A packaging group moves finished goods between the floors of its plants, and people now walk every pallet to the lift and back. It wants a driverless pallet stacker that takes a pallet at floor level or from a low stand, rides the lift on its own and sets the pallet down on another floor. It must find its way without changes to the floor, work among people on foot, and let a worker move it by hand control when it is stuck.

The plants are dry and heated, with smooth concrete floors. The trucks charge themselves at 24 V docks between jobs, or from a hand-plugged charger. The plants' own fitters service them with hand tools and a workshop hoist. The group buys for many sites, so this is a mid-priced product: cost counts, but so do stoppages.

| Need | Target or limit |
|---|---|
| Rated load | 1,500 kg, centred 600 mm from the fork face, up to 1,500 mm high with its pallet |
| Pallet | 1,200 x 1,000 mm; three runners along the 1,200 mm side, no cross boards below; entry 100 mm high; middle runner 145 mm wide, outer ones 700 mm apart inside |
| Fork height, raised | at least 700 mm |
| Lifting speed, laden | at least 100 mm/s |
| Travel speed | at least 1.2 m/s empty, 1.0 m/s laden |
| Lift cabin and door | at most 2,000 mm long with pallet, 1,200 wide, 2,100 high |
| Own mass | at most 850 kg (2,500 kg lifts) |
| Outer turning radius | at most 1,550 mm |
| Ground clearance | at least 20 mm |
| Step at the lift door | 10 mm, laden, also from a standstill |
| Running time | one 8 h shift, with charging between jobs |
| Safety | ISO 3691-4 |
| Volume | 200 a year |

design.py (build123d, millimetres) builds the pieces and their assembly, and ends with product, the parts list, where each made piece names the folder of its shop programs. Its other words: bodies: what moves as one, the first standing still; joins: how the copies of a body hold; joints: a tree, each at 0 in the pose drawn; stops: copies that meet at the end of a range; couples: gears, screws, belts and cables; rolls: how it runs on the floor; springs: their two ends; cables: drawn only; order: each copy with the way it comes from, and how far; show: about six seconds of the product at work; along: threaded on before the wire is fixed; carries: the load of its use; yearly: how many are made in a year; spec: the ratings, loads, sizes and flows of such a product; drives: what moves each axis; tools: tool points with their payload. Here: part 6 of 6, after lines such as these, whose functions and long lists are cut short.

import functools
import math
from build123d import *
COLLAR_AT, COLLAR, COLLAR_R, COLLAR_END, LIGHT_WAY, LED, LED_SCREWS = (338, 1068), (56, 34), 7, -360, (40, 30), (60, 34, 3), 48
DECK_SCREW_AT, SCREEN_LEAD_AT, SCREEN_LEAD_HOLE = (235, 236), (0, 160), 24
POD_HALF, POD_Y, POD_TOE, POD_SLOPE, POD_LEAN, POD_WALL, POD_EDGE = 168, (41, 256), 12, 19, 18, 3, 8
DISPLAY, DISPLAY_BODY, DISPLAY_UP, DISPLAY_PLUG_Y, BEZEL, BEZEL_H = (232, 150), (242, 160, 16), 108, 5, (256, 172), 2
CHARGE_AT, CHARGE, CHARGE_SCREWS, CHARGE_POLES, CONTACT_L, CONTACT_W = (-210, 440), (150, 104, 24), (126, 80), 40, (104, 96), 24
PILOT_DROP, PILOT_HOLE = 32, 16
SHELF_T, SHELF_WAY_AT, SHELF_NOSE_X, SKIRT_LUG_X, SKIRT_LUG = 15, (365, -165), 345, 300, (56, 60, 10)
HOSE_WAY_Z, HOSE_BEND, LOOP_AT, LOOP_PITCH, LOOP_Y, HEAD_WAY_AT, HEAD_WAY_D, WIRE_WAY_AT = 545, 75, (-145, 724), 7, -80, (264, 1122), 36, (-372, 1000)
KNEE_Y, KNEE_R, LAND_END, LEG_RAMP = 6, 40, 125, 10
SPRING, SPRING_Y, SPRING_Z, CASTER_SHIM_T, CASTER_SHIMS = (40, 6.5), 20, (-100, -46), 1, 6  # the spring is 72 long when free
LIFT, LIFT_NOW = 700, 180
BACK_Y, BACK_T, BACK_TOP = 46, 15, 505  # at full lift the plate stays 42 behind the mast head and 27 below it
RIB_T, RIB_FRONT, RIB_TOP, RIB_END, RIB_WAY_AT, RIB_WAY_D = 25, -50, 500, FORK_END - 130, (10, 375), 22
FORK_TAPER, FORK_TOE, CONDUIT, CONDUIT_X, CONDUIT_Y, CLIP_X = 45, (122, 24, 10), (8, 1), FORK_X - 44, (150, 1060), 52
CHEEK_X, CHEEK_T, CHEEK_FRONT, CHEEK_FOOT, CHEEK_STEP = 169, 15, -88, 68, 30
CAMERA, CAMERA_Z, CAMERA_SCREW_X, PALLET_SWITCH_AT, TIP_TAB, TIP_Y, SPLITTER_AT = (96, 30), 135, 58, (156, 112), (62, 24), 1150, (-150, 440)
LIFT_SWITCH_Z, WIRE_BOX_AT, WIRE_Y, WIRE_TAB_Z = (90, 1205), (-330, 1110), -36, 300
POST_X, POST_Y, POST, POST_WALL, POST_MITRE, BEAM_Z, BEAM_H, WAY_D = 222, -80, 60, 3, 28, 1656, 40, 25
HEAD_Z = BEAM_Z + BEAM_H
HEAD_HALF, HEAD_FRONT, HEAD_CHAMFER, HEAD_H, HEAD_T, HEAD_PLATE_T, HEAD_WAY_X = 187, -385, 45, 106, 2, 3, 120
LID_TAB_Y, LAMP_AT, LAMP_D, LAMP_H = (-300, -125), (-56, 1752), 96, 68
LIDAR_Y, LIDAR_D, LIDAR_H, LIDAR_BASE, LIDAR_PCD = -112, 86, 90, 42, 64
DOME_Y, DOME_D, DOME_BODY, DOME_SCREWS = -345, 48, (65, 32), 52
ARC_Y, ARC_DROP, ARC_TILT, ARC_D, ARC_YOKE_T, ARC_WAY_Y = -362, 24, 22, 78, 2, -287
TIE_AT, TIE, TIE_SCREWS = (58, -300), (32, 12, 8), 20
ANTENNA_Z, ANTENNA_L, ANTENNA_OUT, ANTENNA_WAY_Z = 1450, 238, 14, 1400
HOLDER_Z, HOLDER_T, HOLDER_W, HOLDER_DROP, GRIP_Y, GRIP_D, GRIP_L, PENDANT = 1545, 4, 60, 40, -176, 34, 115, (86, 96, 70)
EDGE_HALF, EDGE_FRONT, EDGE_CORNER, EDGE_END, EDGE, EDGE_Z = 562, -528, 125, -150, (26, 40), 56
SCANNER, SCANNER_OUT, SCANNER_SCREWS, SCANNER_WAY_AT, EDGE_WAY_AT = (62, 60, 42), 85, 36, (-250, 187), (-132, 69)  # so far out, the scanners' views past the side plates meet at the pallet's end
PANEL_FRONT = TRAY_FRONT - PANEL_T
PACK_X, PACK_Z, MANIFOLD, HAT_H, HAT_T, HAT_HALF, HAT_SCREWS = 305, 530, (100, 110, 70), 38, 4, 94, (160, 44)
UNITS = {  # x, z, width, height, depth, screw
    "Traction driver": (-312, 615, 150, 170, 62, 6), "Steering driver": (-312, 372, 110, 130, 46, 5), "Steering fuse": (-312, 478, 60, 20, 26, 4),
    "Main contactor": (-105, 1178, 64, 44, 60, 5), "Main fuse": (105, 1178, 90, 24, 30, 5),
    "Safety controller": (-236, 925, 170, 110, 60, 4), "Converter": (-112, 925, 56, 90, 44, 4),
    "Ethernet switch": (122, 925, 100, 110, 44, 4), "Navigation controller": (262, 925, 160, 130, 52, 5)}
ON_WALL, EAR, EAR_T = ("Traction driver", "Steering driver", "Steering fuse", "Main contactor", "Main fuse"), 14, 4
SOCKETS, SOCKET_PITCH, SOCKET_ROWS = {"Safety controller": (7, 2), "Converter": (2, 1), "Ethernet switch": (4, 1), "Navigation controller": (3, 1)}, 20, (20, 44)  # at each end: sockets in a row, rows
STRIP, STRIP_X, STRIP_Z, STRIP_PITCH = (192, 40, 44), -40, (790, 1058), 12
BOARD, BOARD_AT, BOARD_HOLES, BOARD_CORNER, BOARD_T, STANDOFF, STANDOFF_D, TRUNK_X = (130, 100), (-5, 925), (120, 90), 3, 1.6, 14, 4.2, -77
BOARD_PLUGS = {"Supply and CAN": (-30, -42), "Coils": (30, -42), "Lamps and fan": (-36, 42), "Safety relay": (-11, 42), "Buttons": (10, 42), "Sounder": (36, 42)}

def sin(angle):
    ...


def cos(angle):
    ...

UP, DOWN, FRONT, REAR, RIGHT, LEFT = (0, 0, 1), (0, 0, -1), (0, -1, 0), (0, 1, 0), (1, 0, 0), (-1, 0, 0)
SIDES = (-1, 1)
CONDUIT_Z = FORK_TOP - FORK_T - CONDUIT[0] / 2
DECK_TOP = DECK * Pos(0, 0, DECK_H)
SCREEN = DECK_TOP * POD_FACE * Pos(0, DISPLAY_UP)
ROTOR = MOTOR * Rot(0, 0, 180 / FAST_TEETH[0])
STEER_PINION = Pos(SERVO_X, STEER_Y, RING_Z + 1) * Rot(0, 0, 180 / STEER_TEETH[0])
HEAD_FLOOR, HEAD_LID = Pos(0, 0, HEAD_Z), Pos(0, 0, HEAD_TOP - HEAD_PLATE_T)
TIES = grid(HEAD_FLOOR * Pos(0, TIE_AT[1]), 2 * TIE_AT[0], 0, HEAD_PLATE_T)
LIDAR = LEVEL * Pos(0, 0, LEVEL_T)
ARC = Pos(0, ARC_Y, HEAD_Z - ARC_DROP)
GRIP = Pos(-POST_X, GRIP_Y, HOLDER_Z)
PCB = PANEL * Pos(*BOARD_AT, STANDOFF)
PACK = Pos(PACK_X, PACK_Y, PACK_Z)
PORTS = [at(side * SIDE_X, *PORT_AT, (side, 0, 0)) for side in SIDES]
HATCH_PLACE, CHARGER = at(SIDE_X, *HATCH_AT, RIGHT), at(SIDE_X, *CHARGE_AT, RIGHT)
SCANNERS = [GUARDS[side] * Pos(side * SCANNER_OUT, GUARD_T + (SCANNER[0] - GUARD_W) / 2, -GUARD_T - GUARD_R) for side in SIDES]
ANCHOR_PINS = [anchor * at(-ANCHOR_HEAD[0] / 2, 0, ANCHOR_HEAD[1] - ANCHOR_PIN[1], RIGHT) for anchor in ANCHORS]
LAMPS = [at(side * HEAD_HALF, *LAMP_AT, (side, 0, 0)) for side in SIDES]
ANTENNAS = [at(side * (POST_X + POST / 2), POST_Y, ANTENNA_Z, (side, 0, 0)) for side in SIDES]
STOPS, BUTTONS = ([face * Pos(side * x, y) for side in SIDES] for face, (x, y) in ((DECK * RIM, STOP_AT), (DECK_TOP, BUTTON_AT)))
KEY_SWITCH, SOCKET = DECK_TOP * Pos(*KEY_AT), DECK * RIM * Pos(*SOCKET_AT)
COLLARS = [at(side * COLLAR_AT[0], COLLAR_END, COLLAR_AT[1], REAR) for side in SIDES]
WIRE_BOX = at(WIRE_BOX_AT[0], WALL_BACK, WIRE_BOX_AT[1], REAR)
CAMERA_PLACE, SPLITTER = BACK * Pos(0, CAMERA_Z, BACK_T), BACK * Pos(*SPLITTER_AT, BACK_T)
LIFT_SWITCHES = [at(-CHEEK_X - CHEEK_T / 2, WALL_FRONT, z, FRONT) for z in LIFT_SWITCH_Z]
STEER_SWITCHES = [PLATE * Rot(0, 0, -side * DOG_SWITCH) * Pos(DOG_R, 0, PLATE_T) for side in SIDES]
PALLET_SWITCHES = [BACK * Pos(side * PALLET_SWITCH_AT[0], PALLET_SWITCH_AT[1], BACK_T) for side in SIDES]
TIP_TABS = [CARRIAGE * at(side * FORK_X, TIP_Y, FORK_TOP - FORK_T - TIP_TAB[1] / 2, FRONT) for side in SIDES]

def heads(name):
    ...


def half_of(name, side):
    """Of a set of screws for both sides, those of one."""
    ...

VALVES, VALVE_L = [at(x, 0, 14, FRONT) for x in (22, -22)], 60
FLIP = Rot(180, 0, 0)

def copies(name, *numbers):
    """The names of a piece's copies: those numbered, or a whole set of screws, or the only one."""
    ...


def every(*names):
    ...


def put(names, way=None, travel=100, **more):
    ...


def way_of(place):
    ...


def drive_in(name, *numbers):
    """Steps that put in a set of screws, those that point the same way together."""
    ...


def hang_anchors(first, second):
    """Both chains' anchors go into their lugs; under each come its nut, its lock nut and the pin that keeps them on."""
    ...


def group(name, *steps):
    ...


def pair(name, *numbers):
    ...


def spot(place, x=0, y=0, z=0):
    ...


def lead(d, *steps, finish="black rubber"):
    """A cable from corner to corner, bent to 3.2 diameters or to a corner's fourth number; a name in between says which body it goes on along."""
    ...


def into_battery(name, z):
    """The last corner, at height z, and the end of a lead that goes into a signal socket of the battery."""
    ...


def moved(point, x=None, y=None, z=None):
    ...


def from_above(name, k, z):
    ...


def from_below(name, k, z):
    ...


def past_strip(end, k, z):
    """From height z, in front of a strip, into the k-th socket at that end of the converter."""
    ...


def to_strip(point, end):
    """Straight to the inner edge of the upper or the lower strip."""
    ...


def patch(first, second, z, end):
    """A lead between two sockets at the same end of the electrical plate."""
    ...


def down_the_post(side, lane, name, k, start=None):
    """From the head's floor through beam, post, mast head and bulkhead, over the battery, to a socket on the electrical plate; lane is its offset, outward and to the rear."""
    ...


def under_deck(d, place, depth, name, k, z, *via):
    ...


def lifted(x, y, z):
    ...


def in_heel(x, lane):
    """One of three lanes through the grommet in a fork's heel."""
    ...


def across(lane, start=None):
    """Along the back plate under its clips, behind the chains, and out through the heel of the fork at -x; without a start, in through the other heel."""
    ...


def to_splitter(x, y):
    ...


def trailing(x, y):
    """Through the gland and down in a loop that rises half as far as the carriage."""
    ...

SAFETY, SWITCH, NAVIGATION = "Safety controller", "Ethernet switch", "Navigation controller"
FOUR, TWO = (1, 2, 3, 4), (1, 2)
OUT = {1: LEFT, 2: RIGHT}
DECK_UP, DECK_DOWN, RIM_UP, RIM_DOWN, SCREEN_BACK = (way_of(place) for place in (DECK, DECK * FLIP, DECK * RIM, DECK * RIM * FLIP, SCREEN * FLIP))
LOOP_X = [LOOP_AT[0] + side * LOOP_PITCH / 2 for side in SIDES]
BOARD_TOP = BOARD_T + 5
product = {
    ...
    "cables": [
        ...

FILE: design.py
        lead(5, spot(PACK * VALVES[1], z=MANIFOLD[1] / 2 + VALVE_L), spot(PACK * VALVES[1], z=140), (175, -400, 530), (-150, -400, 530), *from_below(SAFETY, 13, 560)),
        lead(4, spot(CHARGER, 0, -PILOT_DROP, -10), spot(CHARGER, 0, -PILOT_DROP, -30), (384, CHARGE_AT[0], 700), (350, -182, 756), (345, -182, 1108), *into_battery("dock pilot", 1108)),
        lead(4, spot(HATCH_PLACE, 0, -38, -51), spot(HATCH_PLACE, 0, -66, -51), (344, -190, 772), (344, -190, 1108), *into_battery("hand pilot", 1108)),

        lead(6, *to_strip(from_below("Converter", 1, 0)[1], -1)), lead(8, *to_strip((TRUNK_X, PANEL_FRONT - SOCKET_ROWS[0], STRIP_Z[0] + STRIP[1] / 2), 1)),
        *(lead(8, *to_strip(spot(PCB, x, y, BOARD_TOP), 1 if y > 0 else -1)) for name, (x, y) in BOARD_PLUGS.items() if name != "Safety relay"),
        lead(5, *(spot(PCB, *BOARD_PLUGS["Safety relay"], z) for z in (BOARD_TOP, 60)), (-150, -378, 1030), *from_above(SAFETY, 13, 1030)),
        patch(("Strip", 0), (SAFETY, 6), 1102, 1), patch(("Strip", 13), (SWITCH, 1), 712, -1), patch(("Strip", 12), (NAVIGATION, 1), 700, -1), patch((SWITCH, 3), (NAVIGATION, 0), 800, -1),
        under_deck(5, STOPS[0], 48, SAFETY, 7, 1130), under_deck(5, STOPS[1], 48, SAFETY, 12, 1120, (330, -352)), under_deck(6, SOCKET, 28, SAFETY, 0, 1124),
        under_deck(4, BUTTONS[0], 44, "Strip", 1, 1138), under_deck(4, BUTTONS[1], 44, "Strip", 14, 1140),
        lead(4, spot(KEY_SWITCH, z=-44), spot(KEY_SWITCH, z=-84), (170, PANEL_FRONT - 60, 1160), *past_strip(1, 1, 1160)),
        lead(6, spot(SCREEN, 0, DISPLAY_PLUG_Y, -POD_WALL - DISPLAY_BODY[2] - 8), spot(DECK_TOP, *SCREEN_LEAD_AT, 12), spot(DECK_TOP, *SCREEN_LEAD_AT, -50), *from_above(SWITCH, 1, 1195)),
        *(lead(3, spot(collar, z=LED[2] + 6), spot(collar, z=24), moved(spot(collar, z=24), z=1096), (side * 300, -334, 1096), (side * 150, -334, 1096), *from_above("Strip", k, 1098)) for side, k, collar in zip(SIDES, (2, 15), COLLARS)),
        *(lead(4, spot(port, 0, -24, -38), spot(port, 0, -24, -68), (side * 346, -250, 1106), (side * 300, -310, 1114), *from_above("Strip", k, 1114)) for side, k, port in zip(SIDES, (4, 11), PORTS)),
        *(lead(5, spot(place, 0, SCANNER[0] / 2 + 8, -18), (place.position.X, *SCANNER_WAY_AT), (side * 385, *SCANNER_WAY_AT), (side * 385, -355, SCANNER_WAY_AT[1]), (side * 385, -355, 520), *way)
          for side, place, way in zip(SIDES, SCANNERS, (from_below(SAFETY, 7, 640), [(300, -396, 600), (-150, -396, 600), *from_below(SAFETY, 12, 620)]))),
        lead(4, (EDGE[0] / 2 - EDGE_HALF, EDGE_END, EDGE_Z + 8), (EDGE[0] / 2 - EDGE_HALF, EDGE_WAY_AT[0], EDGE_Z + 8), (-SHELF_WAY_AT[0] - 8, *EDGE_WAY_AT), (-SHELF_WAY_AT[0] - 8, SHELF_WAY_AT[1], 120),
             (-SHELF_WAY_AT[0] - 8, SHELF_WAY_AT[1], 265), (-370, -345, 320), *from_below(SAFETY, 8, 480)),
        lead(4, spot(LIFT_SWITCHES[0], z=26), moved(spot(LIFT_SWITCHES[0]), y=SHELF_WAY_AT[1]), (8 - SHELF_WAY_AT[0], SHELF_WAY_AT[1], LIFT_SWITCH_Z[0]), (8 - SHELF_WAY_AT[0], SHELF_WAY_AT[1], 265), (-345, -372, 320), *from_below(SAFETY, 10, 470)),
        lead(4, spot(LIFT_SWITCHES[1], z=26), moved(spot(LIFT_SWITCHES[1]), y=-290), *from_above(SAFETY, 4, LIFT_SWITCH_Z[1])),
        lead(4, spot(STEER_SWITCHES[0], z=26), spot(STEER_SWITCHES[0], z=50), (-205, -205, 523), *from_below(SAFETY, 5, 523)),
        lead(4, spot(STEER_SWITCHES[1], z=26), spot(STEER_SWITCHES[1], z=50), *from_below(SAFETY, 11, 523)),
        *(lead(5, spot(WIRE_BOX, 8 * side, -48, 24), spot(WIRE_BOX, 8 * side, -72 + 5 * side, 24), (WIRE_WAY_AT[0], -76, WIRE_WAY_AT[1] + 5 * side), (WIRE_WAY_AT[0], -140 + 5 * side, WIRE_WAY_AT[1] + 5 * side),
               (-345, -140 + 5 * side, z), (-300, -200, z), *from_above(name, k, z)) for side, name, k, z in ((-1, SAFETY, 1, 1106), (1, "Strip", 6, 1140))),

        # Two trailing cables serve the carriage: the switches' from the splitter, and the camera's own, which runs unbroken to the Ethernet switch
        lead(6, *from_below(SAFETY, 6, LOOP_AT[1])[::-1], (LOOP_X[0], -290, LOOP_AT[1]), *trailing(LOOP_X[0], BACK_Y - 16), to_splitter(LOOP_X[0], BACK_Y - 16)),
        lead(5, *from_below(SWITCH, 0, LOOP_AT[1] - 16)[::-1], (60, -290, LOOP_AT[1]), (LOOP_X[1], -290, LOOP_AT[1]), *trailing(LOOP_X[1], in_heel(0, 0)[1]), in_heel(LOOP_AT[0], 0), *across(0, -36)[::-1], spot(CAMERA_PLACE, -36, CAMERA[1] / 2 + 8, 5)),
        *(lead(4, "carriage", spot(tab, z=26), spot(tab, z=44), *(lifted(side * CONDUIT_X, y, CONDUIT_Z) for y in (CONDUIT_Y[1] + 14, CONDUIT_Y[0] - 5)), *(lifted(side * (CHEEK_X - 6), y, CONDUIT_Z) for y in (LAND_END - 5, RIB_WAY_AT[0])),
               *([in_heel(CHEEK_X - 6, 2), *across(2), in_heel(-148, 2), to_splitter(-148, RIB_WAY_AT[0])] if side > 0 else [to_splitter(6 - CHEEK_X, RIB_WAY_AT[0])])) for side, tab in zip(SIDES, TIP_TABS)),
        *(lead(4, "carriage", spot(place, z=26), moved(spot(place), y=in_heel(0, 1)[1]),
               *([in_heel(PALLET_SWITCH_AT[0], 1), *across(1), in_heel(-150, 1), to_splitter(-150, in_heel(0, 1)[1])] if side > 0 else [to_splitter(-PALLET_SWITCH_AT[0], in_heel(0, 1)[1])])) for side, place in zip(SIDES, PALLET_SWITCHES)),

        lead(6, spot(LIDAR, z=-12), (0, LIDAR_Y, HEAD_Z + 50), (-HEAD_WAY_X, POST_Y - 6, HEAD_Z + 50), *down_the_post(-1, (0, -6), SWITCH, 0)),
        lead(5, spot(HEAD_LID, 0, DOME_Y + DOME_BODY[0] / 2 + 12, -16), spot(HEAD_LID, 0, DOME_Y + 70, -16), spot(TIES[1], -50, 0, TIE[2] + 2.5), spot(TIES[1], HEAD_WAY_X - TIE_AT[0], 0, TIE[2] + 2.5),
             (HEAD_WAY_X, POST_Y - 6, HEAD_Z + 30), *down_the_post(1, (0, -6), SWITCH, 3)),
        *(lead(4, spot(lamp, z=-26), (side * HEAD_WAY_X, POST_Y + 6, LAMP_AT[1]), *down_the_post(side, (0, 6), "Strip", k)) for side, k, lamp in zip(SIDES, (8, 10), LAMPS)),
        lead(4, spot(ARC * Rot(-ARC_TILT, 0, 0), 0, ARC_D / 2 + 8, -6), (0, ARC_WAY_Y, HEAD_Z - 52), (0, ARC_WAY_Y, HEAD_Z + 22), spot(TIES[0], 24, 0, TIE[2] + 2), spot(TIES[0], TIE_AT[0] - HEAD_WAY_X, 0, TIE[2] + 2),
             (-HEAD_WAY_X, POST_Y - 40, HEAD_Z + 70), (-HEAD_WAY_X, POST_Y, HEAD_Z + 70), *down_the_post(-1, (0, 0), "Strip", 7)),
        *(lead(4, spot(place, 0, -22, ANTENNA_OUT), (*spot(place, 0, ANTENNA_WAY_Z - ANTENNA_Z, ANTENNA_OUT + 2), 12), *down_the_post(side, (6, 0), NAVIGATION, 1 + side, ANTENNA_WAY_Z)) for side, place in zip(SIDES, ANTENNAS)),
        lead(8, spot(GRIP, z=-GRIP_L - 25), spot(GRIP, z=-GRIP_L - 70), (-310, -270, 1310), (-425, -385, 1230), (-440, -300, 1030), (-440, -150, 1030), (-446, -150, 1310), spot(SOCKET, -62, 0, 123), spot(SOCKET, -66 * sin(30), 0, 16 + 66 * cos(30))),
    ],
    "order": [
        put("Bulkhead-1"),
        put(every("Fan side mast channel", "Charge side mast channel"), REAR), put(copies("Leg bar", *FOUR), REAR, 120), put(copies("Leg plate", 1, 3), DOWN, 30), put(copies("Leg plate", 2, 4), UP, 30), put(copies("Knee gusset", *TWO), UP, 30), put(copies("Leg nose", *TWO), REAR, 30),
        put("Mast foot-1", REAR, 120), put("Pedestal-1", REAR), put("Cylinder seat-1", REAR, 120), put(["Cylinder saddle-1", *copies("Chain lug", *TWO), *copies("Mast block", *FOUR)], REAR),
        put(copies("Drive web", *TWO), FRONT), put(copies("Caster shelf", *TWO), FRONT, 340),
        group("tray", put("Battery tray-1"), put(copies("Tray nut", *FOUR), REAR, 10)), group("deck frame", put("Deck frame-1"), put(every(("Frame nut", 6)), DECK_DOWN, 10)), put("@tray", FRONT), put("@deck frame", FRONT),
        put("Fan side plate-1", LEFT), put("Charge side plate-1", RIGHT), put(copies("Tab", *FOUR), FRONT, 40), put("Carrier tab-3", LEFT, 40), put("Carrier tab-4", RIGHT, 40),
        put(copies("Bulkhead grommet", *FOUR), REAR, 25), put("Shelf grommet-1", UP, 25), put("Loop gland-1", FRONT, 15),

        *(step for k in TWO for step in (
            *(group(f"load roller {n}", put(f"Load roller-{n}"), put(pair("Roller bearing", 2 * n - 1), LEFT, 20), put(pair("Roller bearing", 2 * n), RIGHT, 20), put(f"Roller axle-{n}", RIGHT),
                    put(f"Roller shim-{2 * n - 1}", LEFT, 15), put(f"Roller shim-{2 * n}", RIGHT, 15)) for n in (2 * k - 1, 2 * k)),
            group(f"rocker {k}", put(f"Rocker plate-{2 * k - 1}"), put(f"@load roller {2 * k - 1}", RIGHT, 20), put(f"@load roller {2 * k}", RIGHT, 20), put(f"Rocker plate-{2 * k}", RIGHT, 20),
                  put(f"Rocker bush-{2 * k - 1}", LEFT, 15), put(f"Rocker bush-{2 * k}", RIGHT, 15)),
            put(f"@rocker {k}", UP), put(f"Pivot pin-{k}", OUT[k], 140), *(put(f"Caster shim-{CASTER_SHIMS * k - n}", DOWN, 10) for n in range(CASTER_SHIMS)),
            put([f"Caster {part}-{k}" for part in ("plate", "fork", "arm", "spring", "wheel")], FRONT, 200))),
        *drive_in("Pivot screw"), *drive_in("Caster screw"),

        group("rotor", put("Rotor shaft-1"), put("Traction rotor-1", LEFT, 110), put(pair("Motor rear bearing"), LEFT, 45)),
        group("motor cap", put("Motor cap-1"), put("Wave washer-1", RIGHT, 20)),
        group("motor", put("Motor housing-1"), put("Traction stator-1", LEFT), put(pair("Motor front bearing"), LEFT, 120),
              put("@rotor", LEFT, 220),  # a sleeve through the empty seal bore backs the bearing's inner ring
              put("Motor seal-1", RIGHT, 100),  # over a fitting sleeve that covers the shaft's grooves, key seats and shoulder
              put("@motor cap", LEFT, 40),
              *drive_in("Motor cap screw"), put(["Encoder-1", "Encoder hub-1"], LEFT, 30), *drive_in("Encoder screw"), put("Terminal box-1", FRONT, 15), *drive_in("Terminal box screw"),
              put("Motor key-1", way_of(ROTOR * Rot(0, 90, 0)), 10), put("Motor pinion-1", RIGHT, 60), put("Motor circlip-1", RIGHT, 45)),
        group("wheel shaft", put("Wheel shaft-1"), put("Wheel key-1", REAR, 10)),
        group("layshaft", put("Layshaft-1"), put("Lay key-1", DOWN, 10), put("Lay gear-1", RIGHT, 35), put("Lay shim-1", RIGHT, 20), *(put(f"Lay bearing inner-{k}", OUT[k], 15) for k in TWO)),
        group("gear cover", put("Gear cover-1"), put("Lay bearing outer-2", LEFT, 20), put([*copies("Oil plug", *TWO), "Breather-1"], RIGHT, 15)),
        group("drive", put("Gear case-1"), put(["Wheel bearing cone-1", "Wheel bearing cup-1"], LEFT, 40), put("Wheel seal-1", LEFT, 15), put("@wheel shaft", LEFT, 110),
              put("Wheel spacer-1", RIGHT), put(["Wheel bearing cone-2", "Wheel bearing cup-2"], RIGHT), put("Lay bearing outer-1", RIGHT), put("Wheel gear-1", RIGHT), put("Lock nut-1", RIGHT, 40),
              put("@motor", LEFT, 220), *drive_in("Motor screw"), put("@layshaft", RIGHT), put(["Case dowel-1", "Case diamond pin-1"], RIGHT, 15), put("@gear cover", RIGHT, 50), *drive_in("Case screw"),
              put("Brake seal-1", RIGHT, 35),  # over a fitting sleeve that covers the shaft's grooves and key seat
              put("Motor circlip-2", RIGHT, 30), put("Motor key-2", way_of(ROTOR * Rot(0, 90, 0)), 10), put("Brake hub-1", RIGHT, 30), put("Motor circlip-3", RIGHT, 10), put(["Brake-1", "Brake disc-1"], RIGHT, 40), *drive_in("Brake screw"),
              put("Drive wheel-1", LEFT), *drive_in("Wheel screw"), put(["Ring dowel-1", "Ring diamond pin-1"], UP, 20), put("Ring gear-1", UP, 30), *drive_in("Steering dog"),
              put(["Slewing ring inner-1", "Slewing ring outer-1"], UP, 30), *drive_in("Ring screw")),
        group("steering servo", put(["Steering servo-1", "Steering servo output-1"]), put("Steering key-1", way_of(STEER_PINION * Rot(0, 90, 0)), 10), put("Steering pinion-1", DOWN, 35), put("Pinion washer-1", DOWN, 10), *drive_in("Pinion screw")),
        group("drive plate", put("Drive plate-1"), put(copies("Steering stop", *TWO), DOWN, 30), put("@drive", DOWN, 60), *drive_in("Slewing screw"), put(copies("Steering switch", *TWO), UP, 40),
              put("@steering servo", UP, 80), put(copies("Servo screw"), UP, 220)),
        put(every(("Plate shim", 6)), UP, 10), put("@drive plate", path=[[0, 0, 2], [0, -350, 0]]), *(put(copies("Plate screw")[half_of("Plate screw", side)], path=[[0, 0, 42], [side * 40, 0, 0], [0, -350, 0]]) for side in SIDES),
        group("skirt", put("Skirt-1"), put(copies("Skirt lug", *TWO), REAR, 20), put(copies("Carrier tab", *TWO), FRONT, 40)), put("@skirt", path=[[0, 0, 1], [0, -150, 0]]), *drive_in("Skirt screw"),

        put(["Cylinder barrel-1", "Piston rod-1"], path=[[0, 0, 20], [0, 120, 0]]), put("Cylinder clamp-1", REAR, 50), *drive_in("Clamp screw"),
        *(group(f"anchor {k}", put(f"Chain anchor-{k}"), put(f"Chain end-{k}", UP, 20), put(f"Anchor pin-{k}", way_of(ANCHOR_PINS[k - 1] * FLIP), 35), put(f"Anchor circlip-{k}", way_of(ANCHOR_PINS[k - 1]), 8), put(f"Anchor nut-{2 * k - 1}", DOWN, 75)) for k in FOUR),
        *hang_anchors(1, 2),
        group("carriage", put("Back plate-1"), put(copies("Fork blade", *TWO), DOWN, 30), put(copies("Fork rib", *FOUR), path=[[0, -40, -80]]), put(copies("Roller plate", *TWO), FRONT), put(copies("Chain lug", 3, 4), FRONT),
              put(every(("Left fork toe", 2), ("Right fork toe", 2)), DOWN, 30), put(copies("Conduit", *TWO), DOWN, 60), put(copies("Tip tab", *TWO), DOWN, 50), put("Wire tab-1", LEFT, 40),
              *(put([copy for name in names for copy in copies(name, n)], path=[[out if n > 2 else -out, 0, 0], [0, -120, 0]]) for n in FOUR
                for names, out in ((("Stub axle",), 14), (("Guide roller inner", "Guide roller"), 33), (("Guide circlip",), 6), (("Pad shim",), 4), (("Thrust pad",), 12))),
              *(put(f"Rib grommet-{k}", OUT[3 - k], 25) for k in TWO), *hang_anchors(3, 4), put(copies("Tip sensor", *TWO) + copies("Pallet switch", *TWO), FRONT, 35),
              put(["Pallet camera-1", "Splitter-1"], FRONT, 30), *drive_in("Camera screw"), *drive_in("Splitter screw"),
              put(copies("Cable clip", *TWO), FRONT, 15), *drive_in("Clip screw")),
        put("@carriage", UP, 1000),
        *(group(f"sheave {k}", put(f"Sheave-{k}"), put(pair("Sheave bearing", k), OUT[k], 35)) for k in TWO),
        group("crosshead", put("Crosshead-1"), *(put(name, OUT[k], 45) for k in TWO for name in (f"@sheave {k}", f"Sheave circlip-{k}"))),
        put("@crosshead", path=[[0, 0, 20], [0, 120, 0]]), *drive_in("Crosshead screw"), put("Chain keeper-1", UP, 20), *drive_in("Keeper screw"),
        put(copies("Lift switch", *TWO), FRONT, 25), put("Height encoder-1", REAR), *drive_in("Height encoder screw"), put(["Isolator-1", "Isolator knob-1"], REAR, 80), *drive_in("Isolator screw"),

        group("lidar", put("Level plate-1"), put(["Navigation lidar-1", "Lidar window-1"], UP, 20), *drive_in("Lidar screw")),
        group("head lid", put("Head lid-1"), put(every(("Lid nut", 3)), DOWN, 10), put(every(("Level shim", 3)), UP, 10), put("@lidar", UP, 20), *drive_in("Level screw"), put("Dome lidar-1", DOWN, 40), *drive_in("Dome screw")),
        group("gantry", put("Mast head-1"), put(["Pendant post-1", "Post-1"], UP, 20), put(copies("Post cap", *TWO), UP, 20), put("Beam-1", UP, 50), put("Head floor-1", UP, 20), put("Head wall-1", UP, 20), put("Head back-1", REAR, 20),
              put(copies("Tab", 5, 6, 7, 8), UP, 20), put(copies("Yoke nut", *TWO), UP, 10), put(copies("Beam grommet", *TWO), UP, 15), put(copies("Mast head grommet", *TWO), DOWN, 25), put(copies("Holder nut", *TWO), FRONT, 15),
              *(step for k in TWO for step in (put([f"Head lamp-{k}", f"Head lamp dome-{k}"], OUT[k], 35), put(f"Lamp nut-{k}", OUT[3 - k], 35), put(f"Antenna nut-{k}", OUT[k], 15),
                                             put([f"Antenna-{k}", f"Post grommet-{k}"], OUT[k], 12))), put("Head grommet-1", DOWN, 10), put(copies("Tie saddle", *TWO), UP, 10), *drive_in("Saddle screw"),
              put("@head lid", UP, 50), *drive_in("Head lid screw"), put("Projector yoke-1", DOWN, 20), *drive_in("Yoke screw"), put(["Arc projector-1", "Arc projector lens-1"], DOWN, 50), *drive_in("Projector screw"),
              put("Pendant holder-1", FRONT, 20), *drive_in("Holder screw")),
        put("@gantry", UP, 20), *drive_in("Mast head screw"), put(copies("Lifting eye", *TWO), UP, 35),

        put([f"{name}-1" for name in ON_WALL], FRONT, 360), *(step for name in ON_WALL for step in drive_in(f"{name} screw")),
        group("power pack", put("Power pack-1"), put("Pack bracket-1", REAR, 20), *drive_in("Pack screw")), put("@power pack", path=[[0, 0, 12], [0, -400, 0]]), *drive_in("Pack bracket screw"),
        put("Battery-1", FRONT, 250), put("Battery clamp-1", path=[[0, 0, 42], [0, -250, 0]]), *drive_in("Battery clamp screw"), *drive_in("Battery screw"),
        put("Battery plug-1", UP, 30), put(copies("Battery plug", 2, 3), RIGHT, 30),
        group("electrical plate", put("Electrical plate-1"), put(copies("Standoff", *FOUR), REAR, 15), put("IO board-1", FRONT, 20), *drive_in("Board screw"),
              put([*copies("Terminal strip", *TWO), *(f"{name}-1" for name in UNITS if name not in ON_WALL)], FRONT, 20), *drive_in("Strip screw"), *(step for name in UNITS if name not in ON_WALL for step in drive_in(f"{name} screw"))),
        put("@electrical plate", FRONT, 60), *drive_in("Panel screw"),
        put("Fan-1", LEFT, 45), put(["Loudspeaker-1", "Charge socket-1"], RIGHT, 70), put(["Charge block-1", "Plus contact-1", "Minus contact-1"], RIGHT, 30),
        *drive_in("Port screw"), *drive_in("Hatch screw"), *drive_in("Charge block screw"),

        *(put(copies("Side grommet", 2 * k - 1, 2 * k), OUT[k], 15) for k in TWO),

        group("bumper", put("Bumper carrier-1"), put("Bumper rail-1", DOWN, 20), put("Safety edge-1", DOWN, 45), *drive_in("Edge screw")),
        put("@bumper", path=[[0, 0, 1], [0, -400, 0]]), *drive_in("Carrier screw"),
        put("Fan side scanner guard-1", LEFT, 20), put("Charge side scanner guard-1", RIGHT, 20), *drive_in("Guard screw"), *(put(f"Obstacle scanner-{k}", OUT[k]) for k in TWO), *drive_in("Scanner screw"), *drive_in("Steady screw"),
        # For service the deck comes off first, then the cover; every unit behind it comes out toward the front, the battery once the electrical plate is unplugged
        group("cover", put("Cover-1"), put(["Fan side turn lens-1", "Charge side turn lens-1"], FRONT, 70), put(copies("Turn LED", *TWO), REAR, 10), *drive_in("Turn LED screw"), put(copies("Cover hook", *TWO), REAR, 20)),
        put("@cover", path=[[0, 0, 16], [0, -300, 0]]), *(put(f"Cover sleeve-{k}", way_of(place), 10) for k, place in enumerate(heads("Cover screw"), 1)), *drive_in("Cover screw"),
        group("deck", put("Deck-1"), *(put([f"Stop switch-{k}", f"Stop knob-{k}"], RIM_UP, 55) for k in TWO), put("Pendant socket-1", RIM_UP, 50), put(copies("Deck nut", 1, 2, 3), RIM_DOWN, 50),
              put([*copies("Lamp button", *TWO), "Key switch-1"], DECK_UP, 50), put(copies("Deck nut", 4, 5, 6), DECK_DOWN, 50)),
        put("@deck", DECK_UP, 60), *drive_in("Deck screw"),
        group("screen", put("Screen housing-1"), put(["Screen-1", "Screen glass-1"], SCREEN_BACK), put(copies("Screen strap", *TWO), DECK_DOWN, 40), *drive_in("Screen screw")), put("@screen", DECK_UP, 20), put(copies("Screen housing screw"), DECK_UP, 110),
        put(["Pendant-1", "Pendant grip-1", "Pendant stop button-1"], path=[[0, 0, 12], [0, -80, 0]]),
    ],
    "show": [
        {"move": {"lift": -LIFT_NOW}, "seconds": 0.8}, {"move": {"traction": -360}, "seconds": 1.2}, {"move": {"lift": LIFT - LIFT_NOW}, "seconds": 1.5},
        {"move": {"traction": 0}, "seconds": 1.2}, {"move": {"steering": 90}, "seconds": 0.7}, {"move": {"steering": -45}, "seconds": 0.7}, {"move": {"steering": 0, "lift": 0}, "seconds": 1},
    ],
}
